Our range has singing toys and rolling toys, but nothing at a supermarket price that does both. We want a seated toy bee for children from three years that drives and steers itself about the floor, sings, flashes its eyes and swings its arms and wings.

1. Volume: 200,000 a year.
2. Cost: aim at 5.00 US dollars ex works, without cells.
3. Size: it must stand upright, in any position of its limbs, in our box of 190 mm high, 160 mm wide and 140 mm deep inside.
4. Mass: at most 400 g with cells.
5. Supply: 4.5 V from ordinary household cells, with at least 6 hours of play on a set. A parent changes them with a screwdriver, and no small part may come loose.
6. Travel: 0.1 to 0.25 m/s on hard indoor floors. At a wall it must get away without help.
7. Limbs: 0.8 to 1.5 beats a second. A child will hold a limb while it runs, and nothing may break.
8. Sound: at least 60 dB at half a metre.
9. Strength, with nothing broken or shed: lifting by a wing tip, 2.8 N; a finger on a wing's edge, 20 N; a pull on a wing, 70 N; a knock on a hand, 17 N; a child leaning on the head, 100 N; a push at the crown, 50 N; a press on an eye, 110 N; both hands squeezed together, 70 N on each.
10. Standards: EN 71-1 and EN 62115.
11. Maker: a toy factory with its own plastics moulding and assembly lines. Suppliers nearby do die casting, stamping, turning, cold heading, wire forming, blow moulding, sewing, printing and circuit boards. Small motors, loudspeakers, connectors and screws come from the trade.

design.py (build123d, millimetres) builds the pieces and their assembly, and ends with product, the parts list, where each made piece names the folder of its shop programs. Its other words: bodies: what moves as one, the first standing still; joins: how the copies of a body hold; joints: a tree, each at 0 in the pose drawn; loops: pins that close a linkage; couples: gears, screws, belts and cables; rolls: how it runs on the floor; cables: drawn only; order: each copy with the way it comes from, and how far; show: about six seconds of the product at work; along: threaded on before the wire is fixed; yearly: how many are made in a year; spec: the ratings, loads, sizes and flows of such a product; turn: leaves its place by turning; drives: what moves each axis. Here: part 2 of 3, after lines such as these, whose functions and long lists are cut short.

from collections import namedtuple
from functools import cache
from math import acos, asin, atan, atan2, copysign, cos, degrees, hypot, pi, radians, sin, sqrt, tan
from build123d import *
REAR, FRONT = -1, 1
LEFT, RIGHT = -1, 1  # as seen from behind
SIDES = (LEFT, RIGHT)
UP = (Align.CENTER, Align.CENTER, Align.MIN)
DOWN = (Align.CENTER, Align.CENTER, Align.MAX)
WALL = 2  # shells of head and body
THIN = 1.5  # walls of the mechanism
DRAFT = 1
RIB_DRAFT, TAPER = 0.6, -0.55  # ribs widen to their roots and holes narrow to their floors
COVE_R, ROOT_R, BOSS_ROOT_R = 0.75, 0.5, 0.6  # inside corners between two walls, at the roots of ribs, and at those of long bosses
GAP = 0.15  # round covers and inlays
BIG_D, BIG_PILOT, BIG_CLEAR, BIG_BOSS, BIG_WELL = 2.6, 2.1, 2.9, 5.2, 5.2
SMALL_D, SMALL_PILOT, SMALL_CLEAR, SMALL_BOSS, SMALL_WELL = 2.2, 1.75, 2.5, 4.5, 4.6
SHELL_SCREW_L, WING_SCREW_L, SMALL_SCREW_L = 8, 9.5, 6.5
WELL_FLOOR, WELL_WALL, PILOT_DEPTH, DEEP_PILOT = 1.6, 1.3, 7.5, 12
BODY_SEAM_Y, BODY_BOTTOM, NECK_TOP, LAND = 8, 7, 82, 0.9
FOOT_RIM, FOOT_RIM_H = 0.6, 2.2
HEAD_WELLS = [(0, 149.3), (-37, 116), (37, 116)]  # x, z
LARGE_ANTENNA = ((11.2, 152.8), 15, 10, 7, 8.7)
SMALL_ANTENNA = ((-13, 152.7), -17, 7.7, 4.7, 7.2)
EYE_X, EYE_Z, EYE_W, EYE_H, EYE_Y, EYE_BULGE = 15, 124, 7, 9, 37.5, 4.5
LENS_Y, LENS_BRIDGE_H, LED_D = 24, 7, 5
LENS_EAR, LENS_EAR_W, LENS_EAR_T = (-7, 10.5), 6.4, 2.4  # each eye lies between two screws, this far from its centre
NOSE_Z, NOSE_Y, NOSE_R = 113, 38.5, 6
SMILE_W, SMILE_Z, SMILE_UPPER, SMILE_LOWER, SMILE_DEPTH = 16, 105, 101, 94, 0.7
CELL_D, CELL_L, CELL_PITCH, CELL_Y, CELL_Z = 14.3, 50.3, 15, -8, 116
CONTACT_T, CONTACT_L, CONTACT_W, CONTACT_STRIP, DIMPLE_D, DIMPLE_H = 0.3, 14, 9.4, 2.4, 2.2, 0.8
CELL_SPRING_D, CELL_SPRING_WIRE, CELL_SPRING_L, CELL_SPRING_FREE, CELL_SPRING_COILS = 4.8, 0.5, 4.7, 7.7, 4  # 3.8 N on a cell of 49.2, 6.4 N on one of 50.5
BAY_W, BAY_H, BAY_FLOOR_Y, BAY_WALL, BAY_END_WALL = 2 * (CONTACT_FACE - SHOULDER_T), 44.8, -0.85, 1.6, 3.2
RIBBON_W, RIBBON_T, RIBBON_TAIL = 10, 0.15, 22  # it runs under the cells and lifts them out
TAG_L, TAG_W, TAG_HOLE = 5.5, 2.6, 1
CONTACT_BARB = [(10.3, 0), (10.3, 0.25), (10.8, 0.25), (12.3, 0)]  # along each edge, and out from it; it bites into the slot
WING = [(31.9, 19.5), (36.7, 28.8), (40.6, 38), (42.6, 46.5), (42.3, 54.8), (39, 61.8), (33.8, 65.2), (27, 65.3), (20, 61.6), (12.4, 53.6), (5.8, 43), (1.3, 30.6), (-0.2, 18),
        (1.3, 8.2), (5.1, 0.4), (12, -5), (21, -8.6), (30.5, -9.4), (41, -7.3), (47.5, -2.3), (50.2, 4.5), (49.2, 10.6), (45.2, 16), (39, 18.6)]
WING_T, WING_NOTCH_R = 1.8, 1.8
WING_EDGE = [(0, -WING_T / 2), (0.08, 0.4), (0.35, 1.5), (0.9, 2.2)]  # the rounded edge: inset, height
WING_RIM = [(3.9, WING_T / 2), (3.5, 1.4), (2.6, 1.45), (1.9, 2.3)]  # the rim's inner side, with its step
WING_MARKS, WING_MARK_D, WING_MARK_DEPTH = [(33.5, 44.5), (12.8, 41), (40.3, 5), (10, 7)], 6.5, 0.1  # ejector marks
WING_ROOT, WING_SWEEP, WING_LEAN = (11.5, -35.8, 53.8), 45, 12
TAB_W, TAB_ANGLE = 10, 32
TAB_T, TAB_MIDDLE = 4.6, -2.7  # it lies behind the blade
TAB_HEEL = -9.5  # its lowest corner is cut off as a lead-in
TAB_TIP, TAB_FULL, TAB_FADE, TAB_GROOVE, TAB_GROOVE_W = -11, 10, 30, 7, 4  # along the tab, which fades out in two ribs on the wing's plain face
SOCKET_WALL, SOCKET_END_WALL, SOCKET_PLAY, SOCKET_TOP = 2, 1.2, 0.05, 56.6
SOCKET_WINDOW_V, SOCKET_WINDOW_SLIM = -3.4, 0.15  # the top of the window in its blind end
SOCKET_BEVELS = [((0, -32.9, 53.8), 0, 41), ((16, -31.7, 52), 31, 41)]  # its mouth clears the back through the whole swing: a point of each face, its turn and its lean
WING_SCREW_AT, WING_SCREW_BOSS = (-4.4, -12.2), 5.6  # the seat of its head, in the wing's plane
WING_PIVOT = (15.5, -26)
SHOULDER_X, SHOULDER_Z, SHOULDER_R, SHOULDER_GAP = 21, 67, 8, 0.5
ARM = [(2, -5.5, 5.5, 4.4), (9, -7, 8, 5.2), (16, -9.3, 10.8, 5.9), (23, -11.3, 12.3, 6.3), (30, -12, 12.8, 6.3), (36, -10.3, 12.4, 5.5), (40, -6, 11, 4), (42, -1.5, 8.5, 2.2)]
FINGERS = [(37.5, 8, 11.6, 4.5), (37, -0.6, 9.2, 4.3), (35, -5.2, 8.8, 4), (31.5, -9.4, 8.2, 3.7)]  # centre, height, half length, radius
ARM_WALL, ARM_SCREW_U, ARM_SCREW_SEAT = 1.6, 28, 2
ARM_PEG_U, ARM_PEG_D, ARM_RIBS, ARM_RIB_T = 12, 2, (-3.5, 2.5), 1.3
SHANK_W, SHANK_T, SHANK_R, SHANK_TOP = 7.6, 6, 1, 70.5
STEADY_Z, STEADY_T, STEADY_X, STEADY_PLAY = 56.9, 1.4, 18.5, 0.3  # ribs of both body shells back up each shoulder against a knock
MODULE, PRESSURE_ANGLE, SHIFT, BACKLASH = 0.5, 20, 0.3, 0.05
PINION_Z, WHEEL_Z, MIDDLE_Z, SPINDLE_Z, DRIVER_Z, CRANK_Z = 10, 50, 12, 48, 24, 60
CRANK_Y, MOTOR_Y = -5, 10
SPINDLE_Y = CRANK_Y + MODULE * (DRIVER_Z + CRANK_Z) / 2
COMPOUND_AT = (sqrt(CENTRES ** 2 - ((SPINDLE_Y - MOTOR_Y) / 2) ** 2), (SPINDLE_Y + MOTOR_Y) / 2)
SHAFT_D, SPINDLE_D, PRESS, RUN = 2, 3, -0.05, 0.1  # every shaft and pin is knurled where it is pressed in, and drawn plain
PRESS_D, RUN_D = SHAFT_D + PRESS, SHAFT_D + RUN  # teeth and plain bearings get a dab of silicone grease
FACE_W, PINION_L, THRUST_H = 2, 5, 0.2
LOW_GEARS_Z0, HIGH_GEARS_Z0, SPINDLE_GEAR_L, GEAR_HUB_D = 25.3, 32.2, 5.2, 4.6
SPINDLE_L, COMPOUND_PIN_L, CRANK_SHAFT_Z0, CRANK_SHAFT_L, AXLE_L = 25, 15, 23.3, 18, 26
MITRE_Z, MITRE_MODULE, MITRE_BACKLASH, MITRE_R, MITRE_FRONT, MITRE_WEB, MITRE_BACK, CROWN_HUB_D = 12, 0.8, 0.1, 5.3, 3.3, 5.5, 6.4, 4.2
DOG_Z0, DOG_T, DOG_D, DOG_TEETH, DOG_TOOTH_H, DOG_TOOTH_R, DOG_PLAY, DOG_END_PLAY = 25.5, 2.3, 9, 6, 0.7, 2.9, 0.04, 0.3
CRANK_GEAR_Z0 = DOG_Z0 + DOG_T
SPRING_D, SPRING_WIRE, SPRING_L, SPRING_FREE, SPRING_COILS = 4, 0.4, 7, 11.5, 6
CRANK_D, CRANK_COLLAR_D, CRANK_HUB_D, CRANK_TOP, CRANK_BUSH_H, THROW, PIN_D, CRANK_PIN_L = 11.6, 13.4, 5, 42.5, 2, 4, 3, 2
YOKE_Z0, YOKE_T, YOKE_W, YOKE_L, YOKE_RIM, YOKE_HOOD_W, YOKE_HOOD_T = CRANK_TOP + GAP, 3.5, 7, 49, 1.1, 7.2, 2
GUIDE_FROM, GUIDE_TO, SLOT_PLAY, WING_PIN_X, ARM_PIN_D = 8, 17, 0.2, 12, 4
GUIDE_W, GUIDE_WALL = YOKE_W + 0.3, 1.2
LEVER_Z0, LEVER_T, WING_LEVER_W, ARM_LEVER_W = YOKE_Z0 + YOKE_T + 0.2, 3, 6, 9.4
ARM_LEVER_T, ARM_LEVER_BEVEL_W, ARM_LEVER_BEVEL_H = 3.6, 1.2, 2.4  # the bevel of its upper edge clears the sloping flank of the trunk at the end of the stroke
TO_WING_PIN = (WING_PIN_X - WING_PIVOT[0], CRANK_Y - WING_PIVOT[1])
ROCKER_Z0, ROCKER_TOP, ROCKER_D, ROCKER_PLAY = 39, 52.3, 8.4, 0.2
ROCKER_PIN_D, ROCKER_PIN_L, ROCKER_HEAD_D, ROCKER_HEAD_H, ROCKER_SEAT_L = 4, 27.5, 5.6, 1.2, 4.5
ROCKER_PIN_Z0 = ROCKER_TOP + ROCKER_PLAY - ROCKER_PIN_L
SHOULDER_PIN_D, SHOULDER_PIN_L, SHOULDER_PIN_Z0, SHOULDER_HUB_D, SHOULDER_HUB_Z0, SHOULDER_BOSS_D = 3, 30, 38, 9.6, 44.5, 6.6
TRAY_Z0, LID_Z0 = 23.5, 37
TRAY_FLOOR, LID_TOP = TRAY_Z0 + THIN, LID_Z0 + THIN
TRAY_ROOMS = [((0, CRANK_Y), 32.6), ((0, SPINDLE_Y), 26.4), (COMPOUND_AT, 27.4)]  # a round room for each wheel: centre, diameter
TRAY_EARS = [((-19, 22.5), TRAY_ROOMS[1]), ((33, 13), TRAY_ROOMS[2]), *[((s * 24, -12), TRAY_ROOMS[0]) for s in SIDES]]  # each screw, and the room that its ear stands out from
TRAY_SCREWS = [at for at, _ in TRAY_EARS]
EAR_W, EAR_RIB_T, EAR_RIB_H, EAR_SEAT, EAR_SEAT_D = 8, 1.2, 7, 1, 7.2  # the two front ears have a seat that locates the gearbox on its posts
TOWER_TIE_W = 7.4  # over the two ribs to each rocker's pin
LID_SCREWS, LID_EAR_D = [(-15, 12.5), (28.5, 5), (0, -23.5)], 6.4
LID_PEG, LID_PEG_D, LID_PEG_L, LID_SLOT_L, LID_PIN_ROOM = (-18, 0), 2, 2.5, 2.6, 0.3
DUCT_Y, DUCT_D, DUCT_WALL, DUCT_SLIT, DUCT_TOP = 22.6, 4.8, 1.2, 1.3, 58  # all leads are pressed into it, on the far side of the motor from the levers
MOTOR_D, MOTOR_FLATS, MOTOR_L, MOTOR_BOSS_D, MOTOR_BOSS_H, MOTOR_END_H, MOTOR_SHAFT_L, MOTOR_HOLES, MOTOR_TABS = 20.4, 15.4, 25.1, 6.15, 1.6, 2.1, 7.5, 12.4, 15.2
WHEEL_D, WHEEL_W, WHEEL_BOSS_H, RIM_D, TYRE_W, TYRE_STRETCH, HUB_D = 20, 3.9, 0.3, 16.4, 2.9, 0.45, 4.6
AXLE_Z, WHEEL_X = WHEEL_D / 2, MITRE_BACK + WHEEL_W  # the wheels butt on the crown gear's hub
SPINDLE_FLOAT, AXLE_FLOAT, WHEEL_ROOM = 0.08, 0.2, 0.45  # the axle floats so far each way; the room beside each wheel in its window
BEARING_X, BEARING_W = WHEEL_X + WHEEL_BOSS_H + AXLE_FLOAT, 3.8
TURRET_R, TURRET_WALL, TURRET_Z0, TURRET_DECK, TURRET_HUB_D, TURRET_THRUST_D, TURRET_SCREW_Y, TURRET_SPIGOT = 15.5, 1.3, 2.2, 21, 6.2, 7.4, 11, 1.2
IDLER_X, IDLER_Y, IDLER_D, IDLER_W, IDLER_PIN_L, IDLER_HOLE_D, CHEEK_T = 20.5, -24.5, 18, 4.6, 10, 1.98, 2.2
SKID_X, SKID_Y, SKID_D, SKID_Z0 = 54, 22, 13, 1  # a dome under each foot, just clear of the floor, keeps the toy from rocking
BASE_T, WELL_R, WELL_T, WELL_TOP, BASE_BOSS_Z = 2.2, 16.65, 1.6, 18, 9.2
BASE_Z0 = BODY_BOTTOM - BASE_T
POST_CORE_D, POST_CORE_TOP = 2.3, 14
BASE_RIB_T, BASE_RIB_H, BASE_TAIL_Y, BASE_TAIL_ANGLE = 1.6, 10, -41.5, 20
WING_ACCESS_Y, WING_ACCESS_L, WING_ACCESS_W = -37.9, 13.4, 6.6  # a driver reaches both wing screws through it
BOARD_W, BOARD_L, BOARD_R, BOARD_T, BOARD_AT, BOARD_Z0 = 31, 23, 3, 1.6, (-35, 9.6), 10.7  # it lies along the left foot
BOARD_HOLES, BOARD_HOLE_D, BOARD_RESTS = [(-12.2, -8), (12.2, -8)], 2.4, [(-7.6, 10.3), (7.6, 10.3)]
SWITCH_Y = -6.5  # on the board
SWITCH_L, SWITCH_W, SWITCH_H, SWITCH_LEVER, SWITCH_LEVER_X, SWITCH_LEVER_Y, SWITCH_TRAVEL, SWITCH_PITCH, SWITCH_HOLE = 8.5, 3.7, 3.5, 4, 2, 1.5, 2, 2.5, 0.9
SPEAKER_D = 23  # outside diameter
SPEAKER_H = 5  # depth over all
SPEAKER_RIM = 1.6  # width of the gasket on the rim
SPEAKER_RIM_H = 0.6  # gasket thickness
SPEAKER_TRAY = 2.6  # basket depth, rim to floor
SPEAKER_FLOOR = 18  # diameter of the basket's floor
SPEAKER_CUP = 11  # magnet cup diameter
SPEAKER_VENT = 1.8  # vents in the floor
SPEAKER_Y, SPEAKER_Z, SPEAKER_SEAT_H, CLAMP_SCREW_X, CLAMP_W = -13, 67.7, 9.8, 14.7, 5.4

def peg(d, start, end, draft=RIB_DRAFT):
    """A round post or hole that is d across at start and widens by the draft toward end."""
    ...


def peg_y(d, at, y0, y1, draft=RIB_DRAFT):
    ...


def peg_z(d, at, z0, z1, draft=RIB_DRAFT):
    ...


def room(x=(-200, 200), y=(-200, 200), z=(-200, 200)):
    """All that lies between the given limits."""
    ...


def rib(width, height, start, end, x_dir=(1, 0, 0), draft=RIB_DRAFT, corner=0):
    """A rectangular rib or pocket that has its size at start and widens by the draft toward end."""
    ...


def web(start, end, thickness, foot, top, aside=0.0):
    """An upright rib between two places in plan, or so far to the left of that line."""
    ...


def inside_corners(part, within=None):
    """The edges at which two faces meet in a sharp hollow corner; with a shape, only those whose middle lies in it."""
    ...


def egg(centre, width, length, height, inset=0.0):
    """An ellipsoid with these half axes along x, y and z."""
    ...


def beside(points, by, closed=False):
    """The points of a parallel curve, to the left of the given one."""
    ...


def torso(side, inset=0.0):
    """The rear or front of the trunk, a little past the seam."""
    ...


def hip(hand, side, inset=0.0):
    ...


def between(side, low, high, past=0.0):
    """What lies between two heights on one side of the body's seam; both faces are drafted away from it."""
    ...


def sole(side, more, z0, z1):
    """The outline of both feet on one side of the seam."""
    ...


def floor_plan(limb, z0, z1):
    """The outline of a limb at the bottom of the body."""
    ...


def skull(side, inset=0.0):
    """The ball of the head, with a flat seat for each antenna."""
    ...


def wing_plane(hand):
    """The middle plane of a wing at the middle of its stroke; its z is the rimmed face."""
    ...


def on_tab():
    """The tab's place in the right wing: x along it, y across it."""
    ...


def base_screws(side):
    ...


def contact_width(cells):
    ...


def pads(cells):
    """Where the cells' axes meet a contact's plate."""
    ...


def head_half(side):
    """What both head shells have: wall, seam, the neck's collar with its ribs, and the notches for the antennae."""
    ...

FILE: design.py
def eye_oval(hand, more, y0, y1, draft=RIB_DRAFT):
    """An eye's outline, which has its size at y0 and widens toward y1."""
    with BuildPart() as part:
        for y, grow in ((y0, more), (y1, more + abs(y1 - y0) * tan(radians(draft)))):
            with BuildSketch(Plane.XZ.offset(-y)):
                with Locations((hand * EYE_X, EYE_Z)):
                    Ellipse(EYE_W + grow, EYE_H + grow)
        loft(ruled=True)
    return part.solid()


def eye(hand, inset=0.0):
    """A solid oval plug with a domed end."""
    dome = egg((hand * EYE_X, EYE_Y - 2, EYE_Z), EYE_W + 1, EYE_BULGE + 2, EYE_H + 1.3, inset) + room(y=(0, EYE_Y - 2))
    return eye_oval(hand, -inset, EYE_Y + 5, LENS_Y) & dome


def nose(inset=0.0):
    return egg((0, NOSE_Y, NOSE_Z), NOSE_R, NOSE_R, NOSE_R, inset)


def lens_screws(hands=SIDES):
    return [(hand * (EYE_X + way * LENS_EAR[0]), EYE_Z + way * LENS_EAR[1]) for hand in hands for way in (1, -1)]


def make_front_head():
    with BuildPart() as shell:
        add(head_half(FRONT))
        add(nose() - skull(FRONT, WALL * 0.75))
        add(nose(WALL), mode=Mode.SUBTRACT)
        with BuildPart(mode=Mode.PRIVATE) as smile:
            with BuildSketch(Plane.XZ):
                with BuildLine():
                    for z in (SMILE_UPPER, SMILE_LOWER):
                        ThreePointArc((-SMILE_W, SMILE_Z), (0, z), (SMILE_W, SMILE_Z))
                make_face()
            extrude(amount=-50)
        add(smile.part - skull(FRONT, SMILE_DEPTH), mode=Mode.SUBTRACT)
        add([eye_oval(hand, GAP, EYE_Y + 5, LENS_Y) for hand in SIDES], mode=Mode.SUBTRACT)
        for at in HEAD_WELLS:
            add(peg_y(BIG_BOSS, at, 0, 50) & skull(FRONT, WALL / 2))
            add(peg_y(BIG_PILOT, at, 0, DEEP_PILOT, TAPER), mode=Mode.SUBTRACT)
        for at in lens_screws():
            add(peg_y(SMALL_BOSS, at, LENS_Y + LENS_EAR_T, 50) & skull(FRONT, WALL / 2))
            add(peg_y(SMALL_PILOT, at, LENS_Y, LENS_Y + SMALL_SCREW_L + 2, TAPER), mode=Mode.SUBTRACT)
    return shell.part


def make_eye_lens():
    with BuildPart() as lens:
        with Locations((0, LENS_Y, EYE_Z)):
            Box(2 * EYE_X, THIN, LENS_BRIDGE_H, align=(Align.CENTER, Align.MIN, Align.CENTER))
        with BuildSketch(Plane.XZ.offset(-LENS_Y)):
            for hand in SIDES:
                SlotCenterPoint((hand * EYE_X, EYE_Z), lens_screws([hand])[0], LENS_EAR_W)
        extrude(amount=-LENS_EAR_T)
        for hand in SIDES:
            at = (hand * EYE_X, EYE_Z)
            add(eye(hand))
            add(eye(hand, THIN), mode=Mode.SUBTRACT)
            add(peg_y(LED_D + 2.2, at, LENS_Y, EYE_Y + 5) & eye(hand, THIN / 2))
            add(peg_y(LED_D + 0.15, at, LENS_Y, EYE_Y + 2, TAPER), mode=Mode.SUBTRACT)
        add([peg_y(SMALL_CLEAR, at, LENS_Y, LENS_Y + LENS_EAR_T, 0) for at in lens_screws()], mode=Mode.SUBTRACT)
    return lens.part


def antenna(which):
    *_, r, centre, rim = which
    bore, top = rim - 1.2, centre + r
    with BuildPart() as cap:
        with BuildSketch(Plane.XZ):
            with BuildLine():
                crown = CenterArc((0, centre), r, 0, 90)
                TangentArc(crown @ 0, (rim, 0.05), tangent=(0, -1))
                inner = CenterArc((0, centre + 0.6), bore - 0.15, 0, 90)
                Polyline((rim, 0.05), (bore, 0.05), inner @ 0)
                Line(inner @ 1, crown @ 1)
            make_face()
        revolve(axis=Axis.Z)
        add(peg_z(SMALL_BOSS, (0, 0), -WALL - 0.1, top - 1.2))  # the stem that the head's seam traps
        add(peg_z(SMALL_PILOT, (0, 0), -WALL - 0.1, top - 3, TAPER), mode=Mode.SUBTRACT)
    return cap.part


def make_large_antenna():
    return antenna(LARGE_ANTENNA)


def make_small_antenna():
    return antenna(SMALL_ANTENNA)


def dimple(z):
    """A flat-topped boss with walls at 45 degrees, on a face at that height."""
    return Solid.make_cone(DIMPLE_D / 2 + DIMPLE_H, DIMPLE_D / 2, DIMPLE_H, Plane.XY.offset(z))


def contact(cells):
    """A plate along x with a dimpled pad for each cell. The dimple meets a plus pip, or centres a spring."""
    with BuildPart() as plate:
        with BuildSketch() as blank:
            Rectangle(CONTACT_L, contact_width(cells), align=(Align.MIN, Align.CENTER))
            if cells == 1:
                Rectangle(CONTACT_L + TAG_L, TAG_W, align=(Align.MIN, Align.CENTER))
            else:
                with Locations((CONTACT_STRIP, 0)):
                    Rectangle(CONTACT_L, CELL_PITCH - CONTACT_W, align=(Align.MIN, Align.CENTER), mode=Mode.SUBTRACT)
            fillet(blank.vertices(), CONTACT_T)
            for way in (-1, 1):
                Polygon(*[(x, way * (contact_width(cells) / 2 + out)) for x, out in CONTACT_BARB][::-way], align=None)
            if cells == 1:
                with Locations((CONTACT_L + TAG_L - TAG_W / 2, 0)):
                    Circle(TAG_HOLE / 2, mode=Mode.SUBTRACT)
        extrude(amount=CONTACT_T)
        with Locations(*pads(cells)):
            add(dimple(CONTACT_T))
            add(dimple(0), mode=Mode.SUBTRACT)
    return plate.part


def make_end_contact():
    return contact(1)


def make_bridge_contact():
    return contact(2)


def coil(d, wire, length):
    with BuildPart() as spring:
        Cylinder(d / 2, length, align=UP)
        Cylinder(d / 2 - wire, length, align=UP, mode=Mode.SUBTRACT)
    return spring.part


def make_cell_spring():
    return coil(CELL_SPRING_D, CELL_SPRING_WIRE, CELL_SPRING_L)


def make_cell_ribbon():
    """It is stuck to the floor under the lowest cell, runs up behind all three, and folds down over the top one."""
    under, over, top = BAY_FLOOR_Y + RIBBON_T, CELL_Y - CELL_D / 2 - RIBBON_T, CELL_Z + CELL_PITCH
    with BuildPart() as ribbon:
        with BuildSketch(Plane.YZ):
            with BuildLine():
                for inset in (0, RIBBON_T):
                    bend = CenterArc((CELL_Y, top), CELL_D / 2 + RIBBON_T - inset, 0, 180)
                    Line(bend @ 0, (under - inset, CELL_Z - BAY_H / 2 + 1))
                    Line(bend @ 1, (over + inset, top - RIBBON_TAIL))
                for y, z in ((under - RIBBON_T, CELL_Z - BAY_H / 2 + 1), (over, top - RIBBON_TAIL)):
                    Line((y, z), (y + RIBBON_T, z))
            make_face()
        extrude(amount=RIBBON_W / 2, both=True)
    return ribbon.part


# ---------------------------------------------------------------- wings and arms

def wing_outline(inset=0.0):
    """Two lobes that meet at a rounded notch."""
    points = beside([*WING, WING[0]], inset)[1:-1]
    notch = Vector(WING[0]) + Vector(-1.65, -1) * inset
    leave, arrive, run = Vector(0.5, 0.87), Vector(-1, 0.03), WING_NOTCH_R + inset / 2
    with BuildSketch() as outline:
        with BuildLine():
            lobes = Spline(notch + leave * run, *points, notch - arrive * run, tangents=(leave, arrive))
            Bezier(lobes @ 1, notch, lobes @ 0)
        make_face()
    return outline.sketch


def tab_plan(more=0.0):
    """The outline of the tab and its ribs, in the tab's own place; its edges are drafted toward the wing's plain face."""
    x = (TAB_TIP + TAB_FADE) / 2
    return rib(TAB_FADE - TAB_TIP, TAB_W + 2 * more, (x, 0, TAB_T / 2 + more), (x, 0, -TAB_T), draft=-RIB_DRAFT)


def tab(more=0.0):
    """The straight part of the right wing's tab, which thins a little to its tip."""
    tip = TAB_T + 2 * (more - (TAB_FULL - TAB_TIP) * tan(radians(RIB_DRAFT)))
    return on_tab() * (rib(2 * TAB_W, tip, (TAB_TIP, 0, 0), (TAB_FULL, 0, 0), x_dir=(0, 1, 0)) & tab_plan(more))


def wing_pilot(beyond=0.0):
    u, seat = WING_SCREW_AT
    return peg(SMALL_PILOT - 0.1, (u, seat + WING_SCREW_L + 0.6, TAB_MIDDLE), (u, seat - beyond, TAB_MIDDLE), 0.5)


def make_right_wing():
    face, plain = WING_T / 2, -WING_T / 2 - TAB_MIDDLE
    with BuildPart() as ribs:  # in the tab's own place
        with BuildSketch(Plane.XZ):
            Polygon((TAB_FULL, -TAB_T / 2), (TAB_FADE, plain), (TAB_FADE, TAB_T / 2), (TAB_FULL, TAB_T / 2), align=None)
        extrude(amount=TAB_W, both=True)
        add(tab_plan(), mode=Mode.INTERSECT)
    middle = (TAB_GROOVE + TAB_FADE + TAB_GROOVE_W) / 2
    groove = rib(2 * (middle - TAB_GROOVE), TAB_GROOVE_W, (middle, 0, plain), (middle, 0, -TAB_T), draft=3, corner=1.5)
    with BuildPart() as wing:
        for profile, mode in ((WING_EDGE, Mode.ADD), (WING_RIM, Mode.SUBTRACT)):
            for inset, z in profile:
                with BuildSketch(Plane.XY.offset(z)):
                    add(wing_outline(inset))
            loft(ruled=mode == Mode.SUBTRACT, mode=mode)
        add([split(tab(), Plane((0, TAB_HEEL, 0), z_dir=(0, 1, tan(radians(DRAFT)))), mode=Mode.PRIVATE), on_tab() * ribs.solid()])
        add([on_tab() * groove, wing_pilot()], mode=Mode.SUBTRACT)
        with Locations(*[(*at, face) for at in WING_MARKS]):
            Cylinder(WING_MARK_D / 2, WING_MARK_DEPTH, align=DOWN, mode=Mode.SUBTRACT)
    return wing.part


def make_left_wing():
    with BuildPart() as wing:
        add(mirror(make_right_wing(), Plane.YZ, mode=Mode.PRIVATE))
    return wing.part


def lever(to_pin, pin_d, width, root_w, thickness=LEVER_T):
    """A flat lever from its pivot toward a pin of the yoke, with a slot for the pin's whole stroke."""
    x, y = to_pin
    near, far = hypot(max(abs(x) - THROW, 0), y) - 0.3, hypot(abs(x) + THROW, y) + 0.3
    with BuildPart() as part:
        with BuildSketch(Plane.XY.offset(LEVER_Z0)):
            SlotCenterPoint((far / 2, 0), (0, 0), width)
            if root_w > width:
                Polygon((0, -root_w / 2), (near - pin_d, -width / 2), (near - pin_d, width / 2), (0, root_w / 2), align=None)
            SlotCenterPoint(((near + far) / 2, 0), (near, 0), pin_d + SLOT_PLAY, mode=Mode.SUBTRACT)
        extrude(amount=thickness)
    return Rot(0, 0, degrees(atan2(y, x))) * part.solid()


def wing_turn(hand, shift):
    """How far a wing has turned about its pivot when the yoke stands so far from the middle."""
    x, y = hand * TO_WING_PIN[0], TO_WING_PIN[1]
    return degrees(atan2(x, y) - atan2(x + shift, y))


def rocker_frame(hand):
    """It stands on the pivot, with x along the wing."""
    return Location((hand * WING_PIVOT[0], WING_PIVOT[1], 0), (0, 0, -hand * WING_SWEEP))


def on_rocker():
    """The right wing's place, seen from its rocker."""
    return rocker_frame(RIGHT).inverse() * wing_plane(RIGHT).location


def socket():
    """The outside of the box that takes the tab. On the hub's side it stands upright, for the mould."""
    wall, place = SOCKET_PLAY + SOCKET_WALL, on_rocker() * on_tab()
    limits = (TAB_TIP - SOCKET_END_WALL, TAB_W), (-TAB_W / 2 - wall, TAB_W / 2 + wall), (-TAB_T / 2 - 2 * wall, TAB_T / 2 + wall - GAP)
    top = (place * Pos(0, TAB_W / 2, -TAB_T / 2 - wall + 0.3)).position
    with BuildPart() as box:
        add(place * room(*limits))
        split(bisect_by=Plane(top, z_dir=(0, 1, tan(radians(DRAFT)))), keep=Keep.BOTTOM)
        split(bisect_by=Plane.XY.offset(SOCKET_TOP), keep=Keep.BOTTOM)
        for turn in (wing_turn(RIGHT, -THROW), wing_turn(RIGHT, THROW)):
            swung = (rocker_frame(RIGHT) * Rot(0, 0, turn)).inverse()
            for at, bearing, lean in SOCKET_BEVELS:
                split(bisect_by=Plane(swung * Location(at, (0, 0, bearing)) * Rot(90 - lean, 0, 0)), keep=Keep.BOTTOM)
    return box.solid()


def socket_window(reach=2 * TAB_W):
    """The way in from the socket's blind end, by which the mould reaches its floor. The wall above it stops the tab."""
    v, floor = SOCKET_WINDOW_V - TAB_W / 2, TAB_W / 2 + SOCKET_PLAY
    window = rib(TAB_W, TAB_T + 2 * SOCKET_PLAY - SOCKET_WINDOW_SLIM, (TAB_W / 2, v, TAB_MIDDLE), (-reach, v, TAB_MIDDLE), x_dir=(0, 1, 0))
    return on_rocker() * split(window, Plane(on_tab() * Location((0, -floor, TAB_T / 2 + SOCKET_PLAY), (-90 - RIB_DRAFT, 0, 0))), mode=Mode.PRIVATE)


def make_right_rocker():
    seat = Plane(on_rocker() * Location((*WING_SCREW_AT, TAB_MIDDLE), (90, 0, 0)))
    at, z = (seat.origin.X, seat.origin.Y), seat.origin.Z
    with BuildPart() as rocker:
        add(socket())
        add(split(peg_z(WING_SCREW_BOSS, at, z - 1, z + 5, DRAFT), seat, Keep.BOTTOM, mode=Mode.PRIVATE))
        add(peg_z(ROCKER_HEAD_D + 0.5, (0, 0), ROCKER_TOP, ROCKER_TOP + TAB_W, DRAFT), mode=Mode.SUBTRACT)
        add([peg_z(ROCKER_D, (0, 0), LEVER_Z0, end, -RIB_DRAFT) for end in (ROCKER_TOP, ROCKER_Z0)])
        add(Rot(0, 0, WING_SWEEP) * lever(TO_WING_PIN, PIN_D, WING_LEVER_W, ROCKER_D - 0.6))
        add([on_rocker() * tab(SOCKET_PLAY), socket_window(), peg_z(SMALL_CLEAR + 0.6, (at[0], at[1] + 0.35), z - 1, z + 5.5, 0)], mode=Mode.SUBTRACT)
        add([peg_z(ROCKER_PIN_D + RUN, (0, 0), LEVER_Z0, end, 0.5) for end in (ROCKER_TOP, ROCKER_Z0)], mode=Mode.SUBTRACT)
    return rocker.part


def make_left_rocker():
    with BuildPart() as rocker:
        add(mirror(make_right_rocker(), Plane.YZ, mode=Mode.PRIVATE))
    return rocker.part


@cache
def arm_skin(side, inset=0.0):
    """The right arm along x from its shoulder ball: forearm, palm, thumb and three fingers."""
    sections = []
    for u, low, high, half in ARM[:-1] if inset else ARM:
        turns = [radians(angle) for angle in range(0, 360, 30)]
        points = [(u, -side * (half - inset) * cos(t), (low + high) / 2 + ((high - low) / 2 - inset) * sin(t)) for t in turns]
        sections.append(Wire([Edge.make_spline(points, periodic=True, parameters=list(range(13)))]))
    with BuildPart() as part:
        add(Solid.make_loft(sections))
        add(Solid.make_sphere(SHOULDER_R - inset, Plane((0, 0, 0), x_dir=(-1, 0, 0), z_dir=(0, 1, 0))))
        for u, z, length, r in FINGERS[:2] if inset else FINGERS:
            add(egg((u, 0, z), length, r, r, inset))
    return part.solid()


def shank(low):
    """The flat, tapered end of a shoulder lever, which the halves of an arm are closed on."""
    return rib(SHANK_W, SHANK_T, (0, 0, SHANK_TOP), (0, 0, low), corner=SHANK_R)


def arm_half(side):
    screw, dowel = (ARM_SCREW_U, 0), (ARM_PEG_U, 0)
    with BuildPart() as half:
        add(arm_skin(side))
        add(arm_skin(side, ARM_WALL), mode=Mode.SUBTRACT)
        add(room(y=(0, side * 20)), mode=Mode.INTERSECT)
        with BuildPart(mode=Mode.PRIVATE) as inside:  # ribs that grip the shoulder's shank, and bosses
            for z in ARM_RIBS:
                add(rib(2 * SHOULDER_R, ARM_RIB_T, (0, 0, z), (0, side * 10, z)))
            add(peg_y(SMALL_WELL + 2.4 if side == REAR else SMALL_BOSS, screw, 0, side * 10))
            add(peg_y(ARM_PEG_D + 2, dowel, 0, side * 10))
            add(arm_skin(side, ARM_WALL / 2), mode=Mode.INTERSECT)
        add(inside.part)
        add(Pos(0, 0, -SHOULDER_Z) * shank(SHOULDER_Z - SHOULDER_R - 1), mode=Mode.SUBTRACT)
        if side == REAR:
            add([peg_y(SMALL_WELL, screw, -ARM_SCREW_SEAT, -10), peg_y(SMALL_CLEAR, screw, 0, -5, 0), peg_y(ARM_PEG_D - 0.06, dowel, 0, -3.4, 0)], mode=Mode.SUBTRACT)
        else:
            add(peg_y(SMALL_PILOT, screw, 0, SMALL_SCREW_L - ARM_SCREW_SEAT + 0.6, TAPER), mode=Mode.SUBTRACT)
            add(peg_y(ARM_PEG_D, dowel, 0, -2.8, 0))
    return half.part


def make_right_arm_back():
    return arm_half(REAR)


def make_right_arm_front():
    return arm_half(FRONT)


def make_left_arm_back():
    with BuildPart() as half:
        add(mirror(arm_half(REAR), Plane.YZ, mode=Mode.PRIVATE))
    return half.part


def make_left_arm_front():
    with BuildPart() as half:
        add(mirror(arm_half(FRONT), Plane.YZ, mode=Mode.PRIVATE))
    return half.part


def make_shoulder_lever():
    top = SHOULDER_Z - SHOULDER_R
    with BuildPart() as part:
        add(lever((0, CRANK_Y - BODY_SEAM_Y), ARM_PIN_D, ARM_LEVER_W, ARM_LEVER_W, ARM_LEVER_T))
        upper = part.faces().sort_by(Axis.Z)[-1]
        chamfer(upper.outer_wire().edges(), ARM_LEVER_BEVEL_W, ARM_LEVER_BEVEL_H, reference=upper)
        add(peg_z(SHOULDER_HUB_D, (0, 0), LEVER_Z0, SHOULDER_HUB_Z0, -RIB_DRAFT))
        add(peg_z(SHOULDER_HUB_D, (0, 0), LEVER_Z0, top, -RIB_DRAFT))
        add(shank(top))
        chamfer(part.edges().group_by(Axis.Z)[-1], 0.4)
        add([peg_z(SHOULDER_PIN_D + RUN, (0, 0), STEADY_Z, end, 0.5) for end in (SHOULDER_HUB_Z0, SHANK_TOP)], mode=Mode.SUBTRACT)  # a core pin from each end
    return part.part


# ---------------------------------------------------------------- gears, clutch, crank and yoke

def teeth(count, shift=0.0):
    """An involute wheel with a tooth on +x."""
    alpha, pitch = radians(PRESSURE_ANGLE), MODULE * count / 2
    base, root, tip = pitch * cos(alpha), pitch - MODULE * (1.25 - shift), pitch + MODULE * (1 + shift - 0.1 * (shift > 0))
    involute = lambda angle: tan(angle) - angle
    half = lambda r: (pi / 2 + 2 * shift * tan(alpha) - BACKLASH / MODULE) / count + involute(alpha) - involute(acos(min(base / r, 1)))
    at = lambda r, way: (r * cos(half(r)), way * r * sin(half(r)))
    start = max(base, root - 0.05)
    with BuildSketch() as tooth:
        with BuildLine():
            for way in (-1, 1):
                ThreePointArc(at(start, way), at((start + tip) / 2, way), at(tip, way))
            Line(at(tip, -1), at(tip, 1))
            Polyline(at(start, -1), at(root - 0.3, -1), at(root - 0.3, 1), at(start, 1))
        make_face()
    with BuildSketch() as wheel:
        Circle(root)
        with PolarLocations(0, count):
            add(tooth.sketch)
    return wheel.sketch


def bore(d, z0, z1):
    """A bore on the z axis with a lead-in where it starts."""
    return [peg_z(d, (0, 0), z0, z1, 0), peg_z(d, (0, 0), z0 + copysign(0.3, z1 - z0), z0, 40)]


def make_pinion():
    with BuildPart() as pinion:
        extrude(teeth(PINION_Z, SHIFT), PINION_L)
        add(bore(PRESS_D, 0, PINION_L), mode=Mode.SUBTRACT)
    return pinion.part


def make_compound_gear():
    wheel = HIGH_GEARS_Z0 - LOW_GEARS_Z0
    top = LID_Z0 - THRUST_H - LOW_GEARS_Z0
    with BuildPart() as gear:
        extrude(teeth(MIDDLE_Z, SHIFT), wheel)
        extrude(Pos(0, 0, wheel) * teeth(WHEEL_Z, -SHIFT), FACE_W)
        add(peg_z(GEAR_HUB_D, (0, 0), -THRUST_H, top, 0))
        add([peg_z(RUN_D, (0, 0), top / 2, end, 0.5) for end in (-THRUST_H, top)], mode=Mode.SUBTRACT)  # a core pin from each end
    return gear.part


def make_spindle_gear():
    hub, rim = SPINDLE_D + 2.8, MODULE * DRIVER_Z - 3.6
    with BuildPart() as gear:
        extrude(teeth(SPINDLE_Z, -SHIFT), FACE_W)
        extrude(teeth(DRIVER_Z), SPINDLE_GEAR_L)
        add(peg_z(rim, (0, 0), FACE_W, SPINDLE_GEAR_L), mode=Mode.SUBTRACT)
        add(peg_z(hub, (0, 0), -THRUST_H, SPINDLE_GEAR_L, 0))
        add(bore(SPINDLE_D + PRESS, -THRUST_H, SPINDLE_GEAR_L), mode=Mode.SUBTRACT)
    return gear.part


def dog_teeth(z, play=0.0, end_play=0.0):
    """Radial ridges with flanks at 45 degrees, which cam out of their grooves under overload."""
    with BuildPart() as ridge:
        with BuildSketch(Plane.YZ.offset(DOG_TOOTH_R - end_play)):
            with Locations((0, z)):
                Trapezoid(2 * DOG_TOOTH_H + 0.5 + 2 * play, DOG_TOOTH_H + play, 45, align=(Align.CENTER, Align.MIN))
        extrude(amount=DOG_D / 2 - 0.2 - DOG_TOOTH_R + 2 * end_play)
    return [Rot(0, 0, k * 360 / DOG_TEETH) * ridge.solid() for k in range(DOG_TEETH)]


def make_clutch_dog():
    with BuildPart() as dog:
        Cylinder(DOG_D / 2, DOG_T, align=UP)
        add(dog_teeth(DOG_T))
        add(bore(PRESS_D, 0, DOG_T), mode=Mode.SUBTRACT)
    return dog.part


def make_crank_gear():
    with BuildPart() as gear:
        extrude(teeth(CRANK_Z), FACE_W)
        add(dog_teeth(0, DOG_PLAY, DOG_END_PLAY), mode=Mode.SUBTRACT)
        add(bore(RUN_D, 0, FACE_W), mode=Mode.SUBTRACT)
    return gear.part


def make_clutch_spring():
    return coil(SPRING_D, SPRING_WIRE, SPRING_L)


def make_crank():
    """A barrel that passes through the lid, so that it is pressed on at the bench, until the shaft bottoms in it."""
    seat, collar_top = CRANK_GEAR_Z0 + FACE_W + SPRING_L, LID_Z0 - THRUST_H
    with BuildPart() as crank:
        add(peg_z(CRANK_D, (0, 0), collar_top, CRANK_TOP, -RIB_DRAFT))
        add(peg_z(CRANK_COLLAR_D, (0, 0), collar_top - THIN, collar_top, 0))
        add(peg_z(PIN_D, (0, THROW), CRANK_TOP, YOKE_Z0 + CRANK_PIN_L, 0))
        chamfer(crank.edges().group_by(Axis.Z)[-1], 0.3)
        add(peg_z(CRANK_D - 2 * THIN - 0.3, (0, 0), CRANK_TOP - WALL, collar_top - THIN), mode=Mode.SUBTRACT)
        add(peg_z(CRANK_HUB_D, (0, 0), seat, CRANK_TOP - 1))
        add(bore(PRESS_D, seat, CRANK_SHAFT_Z0 + CRANK_SHAFT_L), mode=Mode.SUBTRACT)
    return crank.part


def make_yoke():
    """A bar with four pins, and a hood whose groove takes the crank's pin."""
    slot, groove = 2 * THROW + PIN_D + 0.3, CRANK_PIN_L + 0.3
    with BuildPart() as yoke:
        add(rib(YOKE_L, YOKE_W, (0, 0, YOKE_T), (0, 0, 0), corner=1))
        for x, d in ((WING_PIN_X, PIN_D), (SHOULDER_X, ARM_PIN_D)):
            with Locations(*[(hand * x, 0, YOKE_T) for hand in SIDES]):
                Cylinder(d / 2, LEVER_T + 0.3, align=UP)
        chamfer(yoke.edges().group_by(Axis.Z)[-1], 0.3)
        add(rib(YOKE_HOOD_W, slot + 2 * YOKE_RIM, (0, 0, groove + YOKE_HOOD_T), (0, 0, 0), corner=YOKE_HOOD_W / 2 - 0.5))
        with BuildSketch():
            SlotOverall(slot, PIN_D + SLOT_PLAY, rotation=90)
        extrude(amount=groove, mode=Mode.SUBTRACT)
    return yoke.part

def mitre():
    """Straight bevel teeth of spherical involute form, on a web. The apex is the origin, and one tooth is on +x."""
    cone, alpha = radians(45), radians(PRESSURE_ANGLE)
    depth = MITRE_MODULE / (MITRE_MODULE * MITRE_Z / 2 / sin(cone))
    base, root, tip = asin(sin(cone) * cos(alpha)), cone - atan(1.3 * depth), cone + atan(1.05 * depth)
    involute = lambda angle: acos(min(cos(angle) / cos(base), 1)) / sin(base) - acos(min(tan(base) / tan(angle), 1))
    half = lambda angle: (pi / 2 - MITRE_BACKLASH / MITRE_MODULE) / MITRE_Z + involute(cone) - involute(angle)
    with BuildPart() as tooth:
        for z in (MITRE_FRONT, MITRE_WEB):
            at = lambda angle, way: (z * tan(angle) * cos(half(angle)), way * z * tan(angle) * sin(half(angle)))
            with BuildSketch(Plane.XY.offset(z)):
                with BuildLine():
                    for way in (-1, 1):
                        Spline([at(base + (tip - base) * k / 4, way) for k in range(5)])
                    Line(at(tip, -1), at(tip, 1))
                    Polyline(at(base, -1), at(root * 0.9, -1), at(root * 0.9, 1), at(base, 1))
                make_face()
        loft(ruled=True)
    with BuildPart() as gear:
        add(peg_z(2 * MITRE_FRONT * tan(root), (0, 0), MITRE_FRONT, MITRE_WEB, degrees(root)))
        with PolarLocations(0, MITRE_Z):
            add(tooth.part)
        add(peg_z(2 * MITRE_R, (0, 0), 0, MITRE_BACK, 0), mode=Mode.INTERSECT)
        add(peg_z(2 * MITRE_R, (0, 0), MITRE_WEB, MITRE_BACK, 0))
    return gear.part


def make_turret_pinion():
    with BuildPart() as gear:
        add(mitre())
        add(bore(SPINDLE_D + PRESS, MITRE_BACK, MITRE_FRONT), mode=Mode.SUBTRACT)
    return gear.part


def make_crown_gear():
    """Its hub runs on to the far wheel, and spaces the two."""
    with BuildPart() as gear:
        add(mitre())
        add(peg_z(CROWN_HUB_D, (0, 0), MITRE_FRONT, -MITRE_BACK, -RIB_DRAFT))
        add(bore(PRESS_D, -MITRE_BACK, MITRE_BACK), mode=Mode.SUBTRACT)
    return gear.part


def pin(d, length):
    with BuildPart() as part:
        Cylinder(d / 2, length, align=UP)
        chamfer(part.edges().filter_by(GeomType.CIRCLE), d / 10)
    return part.part


def make_spindle():
    return pin(SPINDLE_D, SPINDLE_L)


def make_compound_pin():
    return pin(SHAFT_D, COMPOUND_PIN_L)


def make_crank_shaft():
    return pin(SHAFT_D, CRANK_SHAFT_L)


def make_axle():
    return pin(SHAFT_D, AXLE_L)


def make_idler_pin():
    return pin(SHAFT_D, IDLER_PIN_L)


def make_shoulder_pin():
    return pin(SHOULDER_PIN_D, SHOULDER_PIN_L)


def make_rocker_pin():
    with BuildPart() as part:
        Cylinder(ROCKER_PIN_D / 2, ROCKER_PIN_L, align=UP)
        chamfer(part.edges().group_by(Axis.Z)[0], ROCKER_PIN_D / 10)
        add(peg_z(ROCKER_HEAD_D, (0, 0), ROCKER_PIN_L, ROCKER_PIN_L + ROCKER_HEAD_H, 0))
        chamfer(part.edges().group_by(Axis.Z)[-1], ROCKER_PIN_D / 10)
    return part.part


# ---------------------------------------------------------------- gearbox, turret, wheels and base

def wing_pivots():
    return [(hand * WING_PIVOT[0], WING_PIVOT[1]) for hand in SIDES]


def pocket(blank, walls, radius):
    """What is left of a blank between walls, rounded at its floor and in its corners."""
    with BuildPart() as part:
        add(blank)
        for wall in walls:
            add(wall, mode=Mode.SUBTRACT)
        mouth = part.faces().sort_by(Axis.Z)[-1]
        fillet([edge for edge in part.edges() if edge not in mouth.edges()], radius)
    return part.solid()


def make_gear_tray():
    crank, ear_top = (0, CRANK_Y), TRAY_FLOOR + EAR_RIB_H
    walls = {centre: peg_z(d + 2 * THIN, centre, LID_Z0, TRAY_Z0, DRAFT) for centre, d in TRAY_ROOMS}
    towers = {at: peg_z(ROCKER_D, at, LID_Z0, TRAY_Z0) for at in wing_pivots()}
    with BuildPart() as tray:
        add([*walls.values(), *towers.values()])
        add([peg_z(SMALL_BOSS, at, LID_Z0, TRAY_Z0) for at in (*LID_SCREWS, LID_PEG)])
        add([web(crank, at, TOWER_TIE_W, TRAY_Z0, LID_Z0) for at in towers])
        for at, (centre, _) in TRAY_EARS:  # each ear is a channel, open past its screw
            past = Vector(at) + (Vector(at) - Vector(centre)).normalized() * EAR_W
            add(web(centre, at, EAR_W, TRAY_Z0, ear_top))
            add(peg_z(EAR_W - 0.1, at, TRAY_FLOOR, TRAY_Z0, 0))
            add(pocket(web(centre, past, EAR_W - 2 * EAR_RIB_T - GAP, ear_top, TRAY_FLOOR), [walls[centre]], ROOT_R), mode=Mode.SUBTRACT)
        fillet([edge for edge in inside_corners(tray) if abs((edge % 0.5).Z) > 0.9 and edge.length > 2 * THIN], ROOT_R)
        for at, tower in towers.items():  # the two ribs that tie each wing's pin to the wall
            add(pocket(web(crank, at, TOWER_TIE_W - 2 * THIN, LID_Z0, TRAY_FLOOR), [walls[crank], tower], COVE_R), mode=Mode.SUBTRACT)
        for at in TRAY_SCREWS[:2]:
            add(peg_z(EAR_SEAT_D, at, TRAY_Z0 - EAR_SEAT, TRAY_Z0, 0))
            add(peg_z(SMALL_BOSS + 0.05, at, TRAY_Z0, TRAY_Z0 - EAR_SEAT, 5), mode=Mode.SUBTRACT)
        for centre, d in TRAY_ROOMS:
            gear_room = peg_z(d, centre, TRAY_FLOOR, LID_Z0, DRAFT)
            add(gear_room.fillet(COVE_R, gear_room.edges().group_by(Axis.Z)[0]), mode=Mode.SUBTRACT)
        add(peg_z(SMALL_BOSS, crank, DOG_Z0 - 0.05, TRAY_FLOOR))
        for at, d in ((crank, RUN_D), ((0, SPINDLE_Y), SPINDLE_D + RUN), (COMPOUND_AT, IDLER_HOLE_D), *((at, SMALL_CLEAR) for at in TRAY_SCREWS)):
            add(peg_z(d, at, TRAY_Z0, DOG_Z0, 0), mode=Mode.SUBTRACT)
        for at in towers:  # the pin is pressed into the foot of its hole, and the rest of the hole guides it
            seat = ROCKER_PIN_Z0 + ROCKER_SEAT_L
            add([peg_z(ROCKER_PIN_D - 0.01, at, seat, ROCKER_PIN_Z0, TAPER), peg_z(ROCKER_PIN_D + RUN / 2, at, seat, LID_Z0)], mode=Mode.SUBTRACT)
        add([peg_z(SMALL_PILOT, at, LID_Z0, TRAY_FLOOR + 1, TAPER) for at in LID_SCREWS], mode=Mode.SUBTRACT)
        slot = rib(LID_SLOT_L, LID_PEG_D + 0.1, (*LID_PEG, LID_Z0), (*LID_PEG, TRAY_FLOOR + 1), x_dir=Vector(COMPOUND_AT) - Vector(LID_PEG), draft=TAPER, corner=LID_PEG_D / 2)
        add(slot, mode=Mode.SUBTRACT)
    return tray.part


def make_gear_lid():
    crank, duct, guide_l = (0, CRANK_Y), (0, DUCT_Y), GUIDE_TO - GUIDE_FROM
    with BuildPart() as lid:
        with BuildSketch(Plane.XY.offset(LID_Z0)):
            for centre, d in TRAY_ROOMS:
                with Locations(centre):
                    Circle(d / 2 + THIN + 0.3)
            with Locations((0, (CRANK_Y + BODY_SEAM_Y + SHOULDER_BOSS_D) / 2)):
                RectangleRounded(2 * SHOULDER_X + SHOULDER_BOSS_D + 2, BODY_SEAM_Y + SHOULDER_BOSS_D - CRANK_Y + 2, 3)
            with Locations(crank):
                RectangleRounded(2 * GUIDE_TO + 2, GUIDE_W + 2 * GUIDE_WALL + 2, 1)
            for at in wing_pivots():
                SlotCenterPoint((Vector(at) + Vector(crank)) / 2, at, ROCKER_D + 1)
            with Locations(*LID_SCREWS, LID_PEG):
                Circle(LID_EAR_D / 2)
            with Locations(*LID_SCREWS):
                Circle(SMALL_CLEAR / 2, mode=Mode.SUBTRACT)
            for at, d in (((0, SPINDLE_Y), SPINDLE_D + RUN), (COMPOUND_AT, SHAFT_D + RUN / 2), ((0, MOTOR_Y), MOTOR_BOSS_D + RUN)):
                with Locations(at):
                    Circle(d / 2, mode=Mode.SUBTRACT)
            with Locations(*[(hand * MOTOR_HOLES / 2, MOTOR_Y) for hand in SIDES]):
                Circle(1.1, mode=Mode.SUBTRACT)
        extrude(amount=THIN)
        add(peg_z(LID_PEG_D, LID_PEG, LID_Z0, LID_Z0 - LID_PEG_L, 0))
        chamfer(lid.edges().group_by(Axis.Z)[0], 0.3)
        guides = [hand * (GUIDE_FROM + GUIDE_TO) / 2 for hand in SIDES]
        for hand, x in zip(SIDES, guides):
            shoulder = (hand * SHOULDER_X, BODY_SEAM_Y)
            add(rib(guide_l, GUIDE_W + 2 * GUIDE_WALL, (x, CRANK_Y, YOKE_Z0 + YOKE_T - 0.1), (x, CRANK_Y, LID_TOP), corner=ROOT_R))
            add(peg_z(SHOULDER_BOSS_D, shoulder, SHOULDER_HUB_Z0 - 0.05, LID_TOP))
            for end in ((hand * (MOTOR_D / 2 + 0.8), BODY_SEAM_Y), (hand * (GUIDE_TO - 3), CRANK_Y + GUIDE_W / 2 + 0.5)):  # ribs that brace the shoulder's boss
                add(web(shoulder, end, THIN, LID_TOP, YOKE_Z0 + 1))
        add(peg_z(DUCT_D + 2 * DUCT_WALL + 0.4, duct, DUCT_TOP, LID_TOP))
        add(peg_z(DUCT_D, duct, LID_TOP, DUCT_TOP), mode=Mode.SUBTRACT)
        fillet(inside_corners(lid, room(z=(LID_TOP - 0.1, LID_TOP + 0.1))), ROOT_R)
        add(rib(DUCT_D, DUCT_SLIT, (-DUCT_D / 2, DUCT_Y, LID_TOP), (-DUCT_D / 2, DUCT_Y, DUCT_TOP), draft=0.5), mode=Mode.SUBTRACT)
        add(peg_z(CRANK_D + 2.6, crank, LID_TOP + CRANK_BUSH_H, LID_TOP))
        add([peg_z(CRANK_D + GAP, crank, LID_Z0, CRANK_TOP, -RIB_DRAFT), peg_z(CRANK_D + GAP, crank, LID_Z0 + 0.3, LID_Z0, 40)], mode=Mode.SUBTRACT)
        for hand, x, pivot in zip(SIDES, guides, wing_pivots()):  # the yoke slides on the two ends of each guide, between its cheeks
            add(rib(guide_l + 1, GUIDE_W, (x, CRANK_Y, YOKE_Z0 - 0.05), (x, CRANK_Y, LEVER_Z0)), mode=Mode.SUBTRACT)
            add(pocket(rib(guide_l - 2 * GUIDE_WALL, GUIDE_W - 0.2, (x, CRANK_Y, LID_TOP), (x, CRANK_Y, YOKE_Z0)), [], ROOT_R), mode=Mode.SUBTRACT)
            add(peg_z(ROCKER_D - 1, pivot, ROCKER_Z0 - 0.05, LID_TOP))
            add(peg_z(ROCKER_PIN_D + LID_PIN_ROOM, pivot, LID_Z0, ROCKER_Z0, 0), mode=Mode.SUBTRACT)
            add(peg_z(SHOULDER_PIN_D + 0.07, (hand * SHOULDER_X, BODY_SEAM_Y), SHOULDER_HUB_Z0, SHOULDER_PIN_Z0, TAPER), mode=Mode.SUBTRACT)
    return lid.part


TURRET_SCREWS = [(0, way * TURRET_SCREW_Y) for way in (-1, 1)]


def turret_half(deck, outer, draft):
    """A cup from the axle's height to its deck, with a bearing for each end of the axle."""
    end = AXLE_L / 2 + 0.5
    with BuildPart() as cup:
        add(peg_z(2 * TURRET_R, (0, 0), AXLE_Z, outer, draft))
        add(peg_z(2 * (TURRET_R - TURRET_WALL), (0, 0), AXLE_Z, deck, -RIB_DRAFT), mode=Mode.SUBTRACT)
        add([web((hand * BEARING_X, 0), (hand * (TURRET_R - 0.8), 0), BEARING_W, deck, AXLE_Z) for hand in SIDES])
        add(peg(RUN_D, (-end, 0, AXLE_Z), (end, 0, AXLE_Z), 0), mode=Mode.SUBTRACT)
    return cup.part


def make_turret_cup():
    top, hub, spigot = TURRET_DECK + THIN, AXLE_Z + MITRE_BACK + SPINDLE_FLOAT, AXLE_Z - TURRET_SPIGOT
    with BuildPart() as cup:
        add(turret_half(TURRET_DECK, top, RIB_DRAFT))
        add(peg_z(TURRET_THRUST_D, (0, 0), top, TRAY_Z0, 0))
        add(peg_z(TURRET_HUB_D, (0, 0), hub, TURRET_DECK, DRAFT))
        add([peg_z(SMALL_BOSS, at, spigot, TURRET_DECK) for at in TURRET_SCREWS])  # their ends are spigots that locate the cover
        chamfer(cup.edges().group_by(Axis.Z)[0], 0.3)
        add([web((x, y), (x, copysign(TURRET_R - 0.8, y)), 2 * TURRET_WALL, TURRET_DECK, AXLE_Z + GAP) for x, y in TURRET_SCREWS])
        add([peg_z(SMALL_PILOT, at, spigot, TURRET_DECK - 2, TAPER) for at in TURRET_SCREWS], mode=Mode.SUBTRACT)
        add(bore(SPINDLE_D + RUN, hub, TRAY_Z0), mode=Mode.SUBTRACT)
    return cup.part


def make_turret_cover():
    deck, spigot = TURRET_Z0 + TURRET_WALL, AXLE_Z - TURRET_SPIGOT
    with BuildPart() as cover:
        add(turret_half(deck, TURRET_Z0, -RIB_DRAFT))
        fillet(cover.edges().group_by(Axis.Z)[0], 1)
        add([peg_z(SMALL_WELL + 2.2, at, AXLE_Z, deck) for at in TURRET_SCREWS])
        add([peg_z(SMALL_BOSS + 0.05, at, spigot, AXLE_Z) for at in TURRET_SCREWS], mode=Mode.SUBTRACT)
        add([peg_z(SMALL_WELL, at, spigot - THIN, TURRET_Z0) for at in TURRET_SCREWS], mode=Mode.SUBTRACT)
        add([peg_z(SMALL_CLEAR, at, AXLE_Z, TURRET_Z0, 0) for at in TURRET_SCREWS], mode=Mode.SUBTRACT)
        with Locations(*[(hand * (WHEEL_X - WHEEL_W / 2), 0, TURRET_Z0) for hand in SIDES]):
            Box(WHEEL_W + 2 * WHEEL_ROOM, WHEEL_D - 3.4, deck - TURRET_Z0, align=UP, mode=Mode.SUBTRACT)
    return cover.part


def disc_wheel(d, width, draft):
    """Hub, web and rim."""
    with BuildPart() as wheel:
        add(peg_z(d, (0, 0), 0, width, draft))
        add(peg_z(d - 2.8, (0, 0), 1.4, width, DRAFT), mode=Mode.SUBTRACT)
        add(peg_z(HUB_D, (0, 0), width, 1, DRAFT))
    return wheel.part


def make_drive_wheel():
    with BuildPart() as wheel:
        add(disc_wheel(RIM_D, WHEEL_W, TAPER))
        Cylinder(RIM_D / 2 + 0.8, WHEEL_W - TYRE_W, align=UP)
        Cylinder(HUB_D / 2, WHEEL_BOSS_H, align=DOWN)
        add(bore(PRESS_D, WHEEL_W, -WHEEL_BOSS_H), mode=Mode.SUBTRACT)
    return wheel.part


def make_tyre():
    with BuildPart() as tyre:
        Cylinder(WHEEL_D / 2, TYRE_W, align=UP)
        fillet(tyre.edges().filter_by(GeomType.CIRCLE), 0.6)
        Cylinder((RIM_D - TYRE_STRETCH) / 2, TYRE_W, align=UP, mode=Mode.SUBTRACT)
    return tyre.part


def make_idler():
    with BuildPart() as wheel:
        add(disc_wheel(IDLER_D, IDLER_W, 0))
        fillet([e for e in wheel.edges().filter_by(GeomType.CIRCLE) if e.radius > IDLER_D / 2 - 0.1], 0.8)
        add(bore(SHAFT_D + GAP, 0, IDLER_W), mode=Mode.SUBTRACT)
    return wheel.part


def board_place(z=0):
    return Location((*BOARD_AT, z), (0, 0, -90))


def on_board(places):
    return [tuple((board_place() * Pos(at)).position)[:2] for at in places]


def skid(hand, inset=0.0):
    return egg((hand * SKID_X, SKID_Y, BODY_BOTTOM), SKID_D / 2, SKID_D / 2, BODY_BOTTOM - SKID_Z0, inset)


def idler_hole(hand, beyond=0):
    return peg(IDLER_HOLE_D, (hand * (IDLER_X - IDLER_PIN_L / 2 - 0.5), IDLER_Y, IDLER_D / 2), (hand * (IDLER_X + IDLER_PIN_L / 2 + 0.5 + beyond), IDLER_Y, IDLER_D / 2), 0)


def base_tail():
    """The underside rises toward the stinger, and runs out under the abdomen."""
    return Plane((0, BASE_TAIL_Y, BASE_Z0), z_dir=(0, tan(radians(BASE_TAIL_ANGLE)), 1))


def make_base():
    screws, well, rear_posts = base_screws(REAR) + base_screws(FRONT), (0, SPINDLE_Y), TRAY_SCREWS[2:]
    with BuildPart() as base:
        for side in (REAR, FRONT):
            with BuildPart(mode=Mode.PRIVATE) as plate:  # its top follows the drafted edge of the shell
                add(sole(side, FOOT_RIM - 0.3, BASE_Z0, BODY_BOTTOM + 1))
                for limb in (torso(side, GAP), hip(LEFT, side, GAP), hip(RIGHT, side, GAP)):
                    add(floor_plan(limb, BASE_Z0, BODY_BOTTOM + 1))
                add(room(y=(BODY_SEAM_Y, side * 200)) - between(side, BODY_BOTTOM, NECK_TOP), mode=Mode.INTERSECT)
            add(plate.part)
        split(bisect_by=base_tail())
        add(web(*rear_posts, BASE_RIB_T, BODY_BOTTOM, BODY_BOTTOM + BASE_RIB_H, aside=ROOT_R))
        add([web(well, at, BASE_RIB_T, BODY_BOTTOM, BODY_BOTTOM + BASE_RIB_H) for at in TRAY_SCREWS])
        add(peg_z(2 * (WELL_R + WELL_T), well, WELL_TOP, BODY_BOTTOM))
        add([peg_z(SMALL_BOSS, at, TRAY_Z0, BODY_BOTTOM) for at in TRAY_SCREWS])
        add([peg_z(BIG_WELL + 2 * WELL_WALL, at, BASE_BOSS_Z, BODY_BOTTOM) for at in screws])
        fillet([edge for edge in inside_corners(base, room(z=(BASE_BOSS_Z, WELL_TOP))) if abs(edge.length - BASE_RIB_H) < BASE_T], COVE_R)
        fillet(inside_corners(base, room(z=(BODY_BOTTOM, BODY_BOTTOM + 1))), ROOT_R)
        add(peg_z(2 * WELL_R, well, WELL_TOP, BASE_Z0), mode=Mode.SUBTRACT)
        add([peg_z(SMALL_BOSS, at, BOARD_Z0, BODY_BOTTOM) for at in on_board(BOARD_HOLES)])
        for places, top in ((TRAY_SCREWS, TRAY_Z0), (on_board(BOARD_HOLES), BOARD_Z0)):
            add([peg_z(SMALL_PILOT, at, top, max(top - PILOT_DEPTH, BASE_Z0), TAPER) for at in places], mode=Mode.SUBTRACT)
        add([peg_z(POST_CORE_D, at, POST_CORE_TOP, BASE_Z0) for at in TRAY_SCREWS], mode=Mode.SUBTRACT)
        add([peg_z(3, at, BOARD_Z0, BODY_BOTTOM) for at in on_board(BOARD_RESTS)])
        for hand in SIDES:
            add(skid(hand) & room(z=(0, BASE_Z0 + 1)))
            add(skid(hand, BASE_T), mode=Mode.SUBTRACT)
            with Locations((hand * IDLER_X, IDLER_Y, BASE_Z0)):
                Box(IDLER_W + 0.4, IDLER_D + 0.6, 2 * BASE_T, align=UP, mode=Mode.SUBTRACT)
            for way in (-1, 1):  # a cheek on each side of the idler, with a rib on to the one between the posts
                x, top = hand * IDLER_X + way * (IDLER_W / 2 + 0.3 + CHEEK_T / 2), IDLER_D / 2 + 2.6
                add([rib(CHEEK_T, 6, (x, IDLER_Y, top), (x, IDLER_Y, BODY_BOTTOM)), web((x, IDLER_Y), (x, rear_posts[0][1] - 1.5 * (way == hand)), BASE_RIB_T, BODY_BOTTOM, top - 0.1)])
            add(idler_hole(hand), mode=Mode.SUBTRACT)
        with BuildSketch(Plane.XY.offset(BASE_Z0)):
            with Locations((0, WING_ACCESS_Y)):
                SlotOverall(WING_ACCESS_L, WING_ACCESS_W)
        extrude(amount=2 * BASE_T, mode=Mode.SUBTRACT)
        add([peg_z(BIG_WELL, at, BASE_BOSS_Z - WELL_FLOOR, BASE_Z0) for at in screws], mode=Mode.SUBTRACT)
        add([peg_z(BIG_CLEAR, at, BASE_BOSS_Z, BASE_Z0, 0) for at in screws], mode=Mode.SUBTRACT)
        with Locations(board_place(BASE_Z0) * Pos(0, SWITCH_Y)):
            Box(SWITCH_LEVER_X + SWITCH_TRAVEL + 1, SWITCH_LEVER_Y + 1, 2 * BASE_T, align=UP, mode=Mode.SUBTRACT)
    return base.part


# ---------------------------------------------------------------- electrics and bought parts

def make_speaker_clamp():
    with BuildPart() as clamp:
        with BuildSketch():
            SlotCenterToCenter(2 * CLAMP_SCREW_X, CLAMP_W)
            with GridLocations(2 * CLAMP_SCREW_X, 0, 2, 1):
                Circle(SMALL_CLEAR / 2, mode=Mode.SUBTRACT)
        extrude(amount=THIN)
    return clamp.part


def make_speaker_basket():
    a, b, g = SPEAKER_D / 2 - SPEAKER_RIM - 0.8, SPEAKER_FLOOR / 2, -SPEAKER_RIM_H
    with BuildPart() as basket:
        with BuildSketch(Plane.XZ):  # 0.5 mm sheet, pressed to a tray with a flat rim
            with BuildLine():
                Polyline((0, -SPEAKER_TRAY), (b, -SPEAKER_TRAY), (a, g), (SPEAKER_D / 2, g), (SPEAKER_D / 2, g - 0.5), (a + 0.5, g - 0.5), (b + 0.4, -SPEAKER_TRAY - 0.5), (0, -SPEAKER_TRAY - 0.5), close=True)
            make_face()
        revolve(axis=Axis.Z)
        with PolarLocations((SPEAKER_CUP + SPEAKER_FLOOR) / 4, 6):
            Cylinder(SPEAKER_VENT / 2, 100, mode=Mode.SUBTRACT)
        with Locations((0, 0, -SPEAKER_H)):
            Cylinder(SPEAKER_CUP / 2, SPEAKER_H - SPEAKER_TRAY, align=(Align.CENTER, Align.CENTER, Align.MIN))  # the magnet in its cup
        fillet(basket.edges().group_by(Axis.Z)[0], 0.5)
    return basket.part


def make_speaker_cone():
    a, g, c = SPEAKER_D / 2 - SPEAKER_RIM, -SPEAKER_RIM_H, SPEAKER_CUP * 0.36
    roll, low = 0.07 * SPEAKER_D, -SPEAKER_TRAY + 0.6
    with BuildPart() as cone:
        with BuildSketch(Plane.XZ):  # rim, roll, cone and dome: one curve drawn twice, 0.25 mm apart
            with BuildLine():
                for up in (0, 0.25):
                    Line((a - 0.02, g + up), (a - 0.8, g + up))
                    ThreePointArc((a - 0.8, g + up), (a - 0.8 - roll / 2, g + up + 0.1 * roll), (a - 0.8 - roll, g + up))
                    Line((a - 0.8 - roll, g + up), (c, low + up))
                    ThreePointArc((c, low + up), (c / 2, low + up + 0.19 * c), (0, low + up + 0.25 * c))
                Line((a - 0.02, g), (a - 0.02, g + 0.25))
                Line((0, low + 0.25 * c), (0, low + 0.25 * c + 0.25))
            make_face()
        revolve(axis=Axis.Z)
    return cone.part
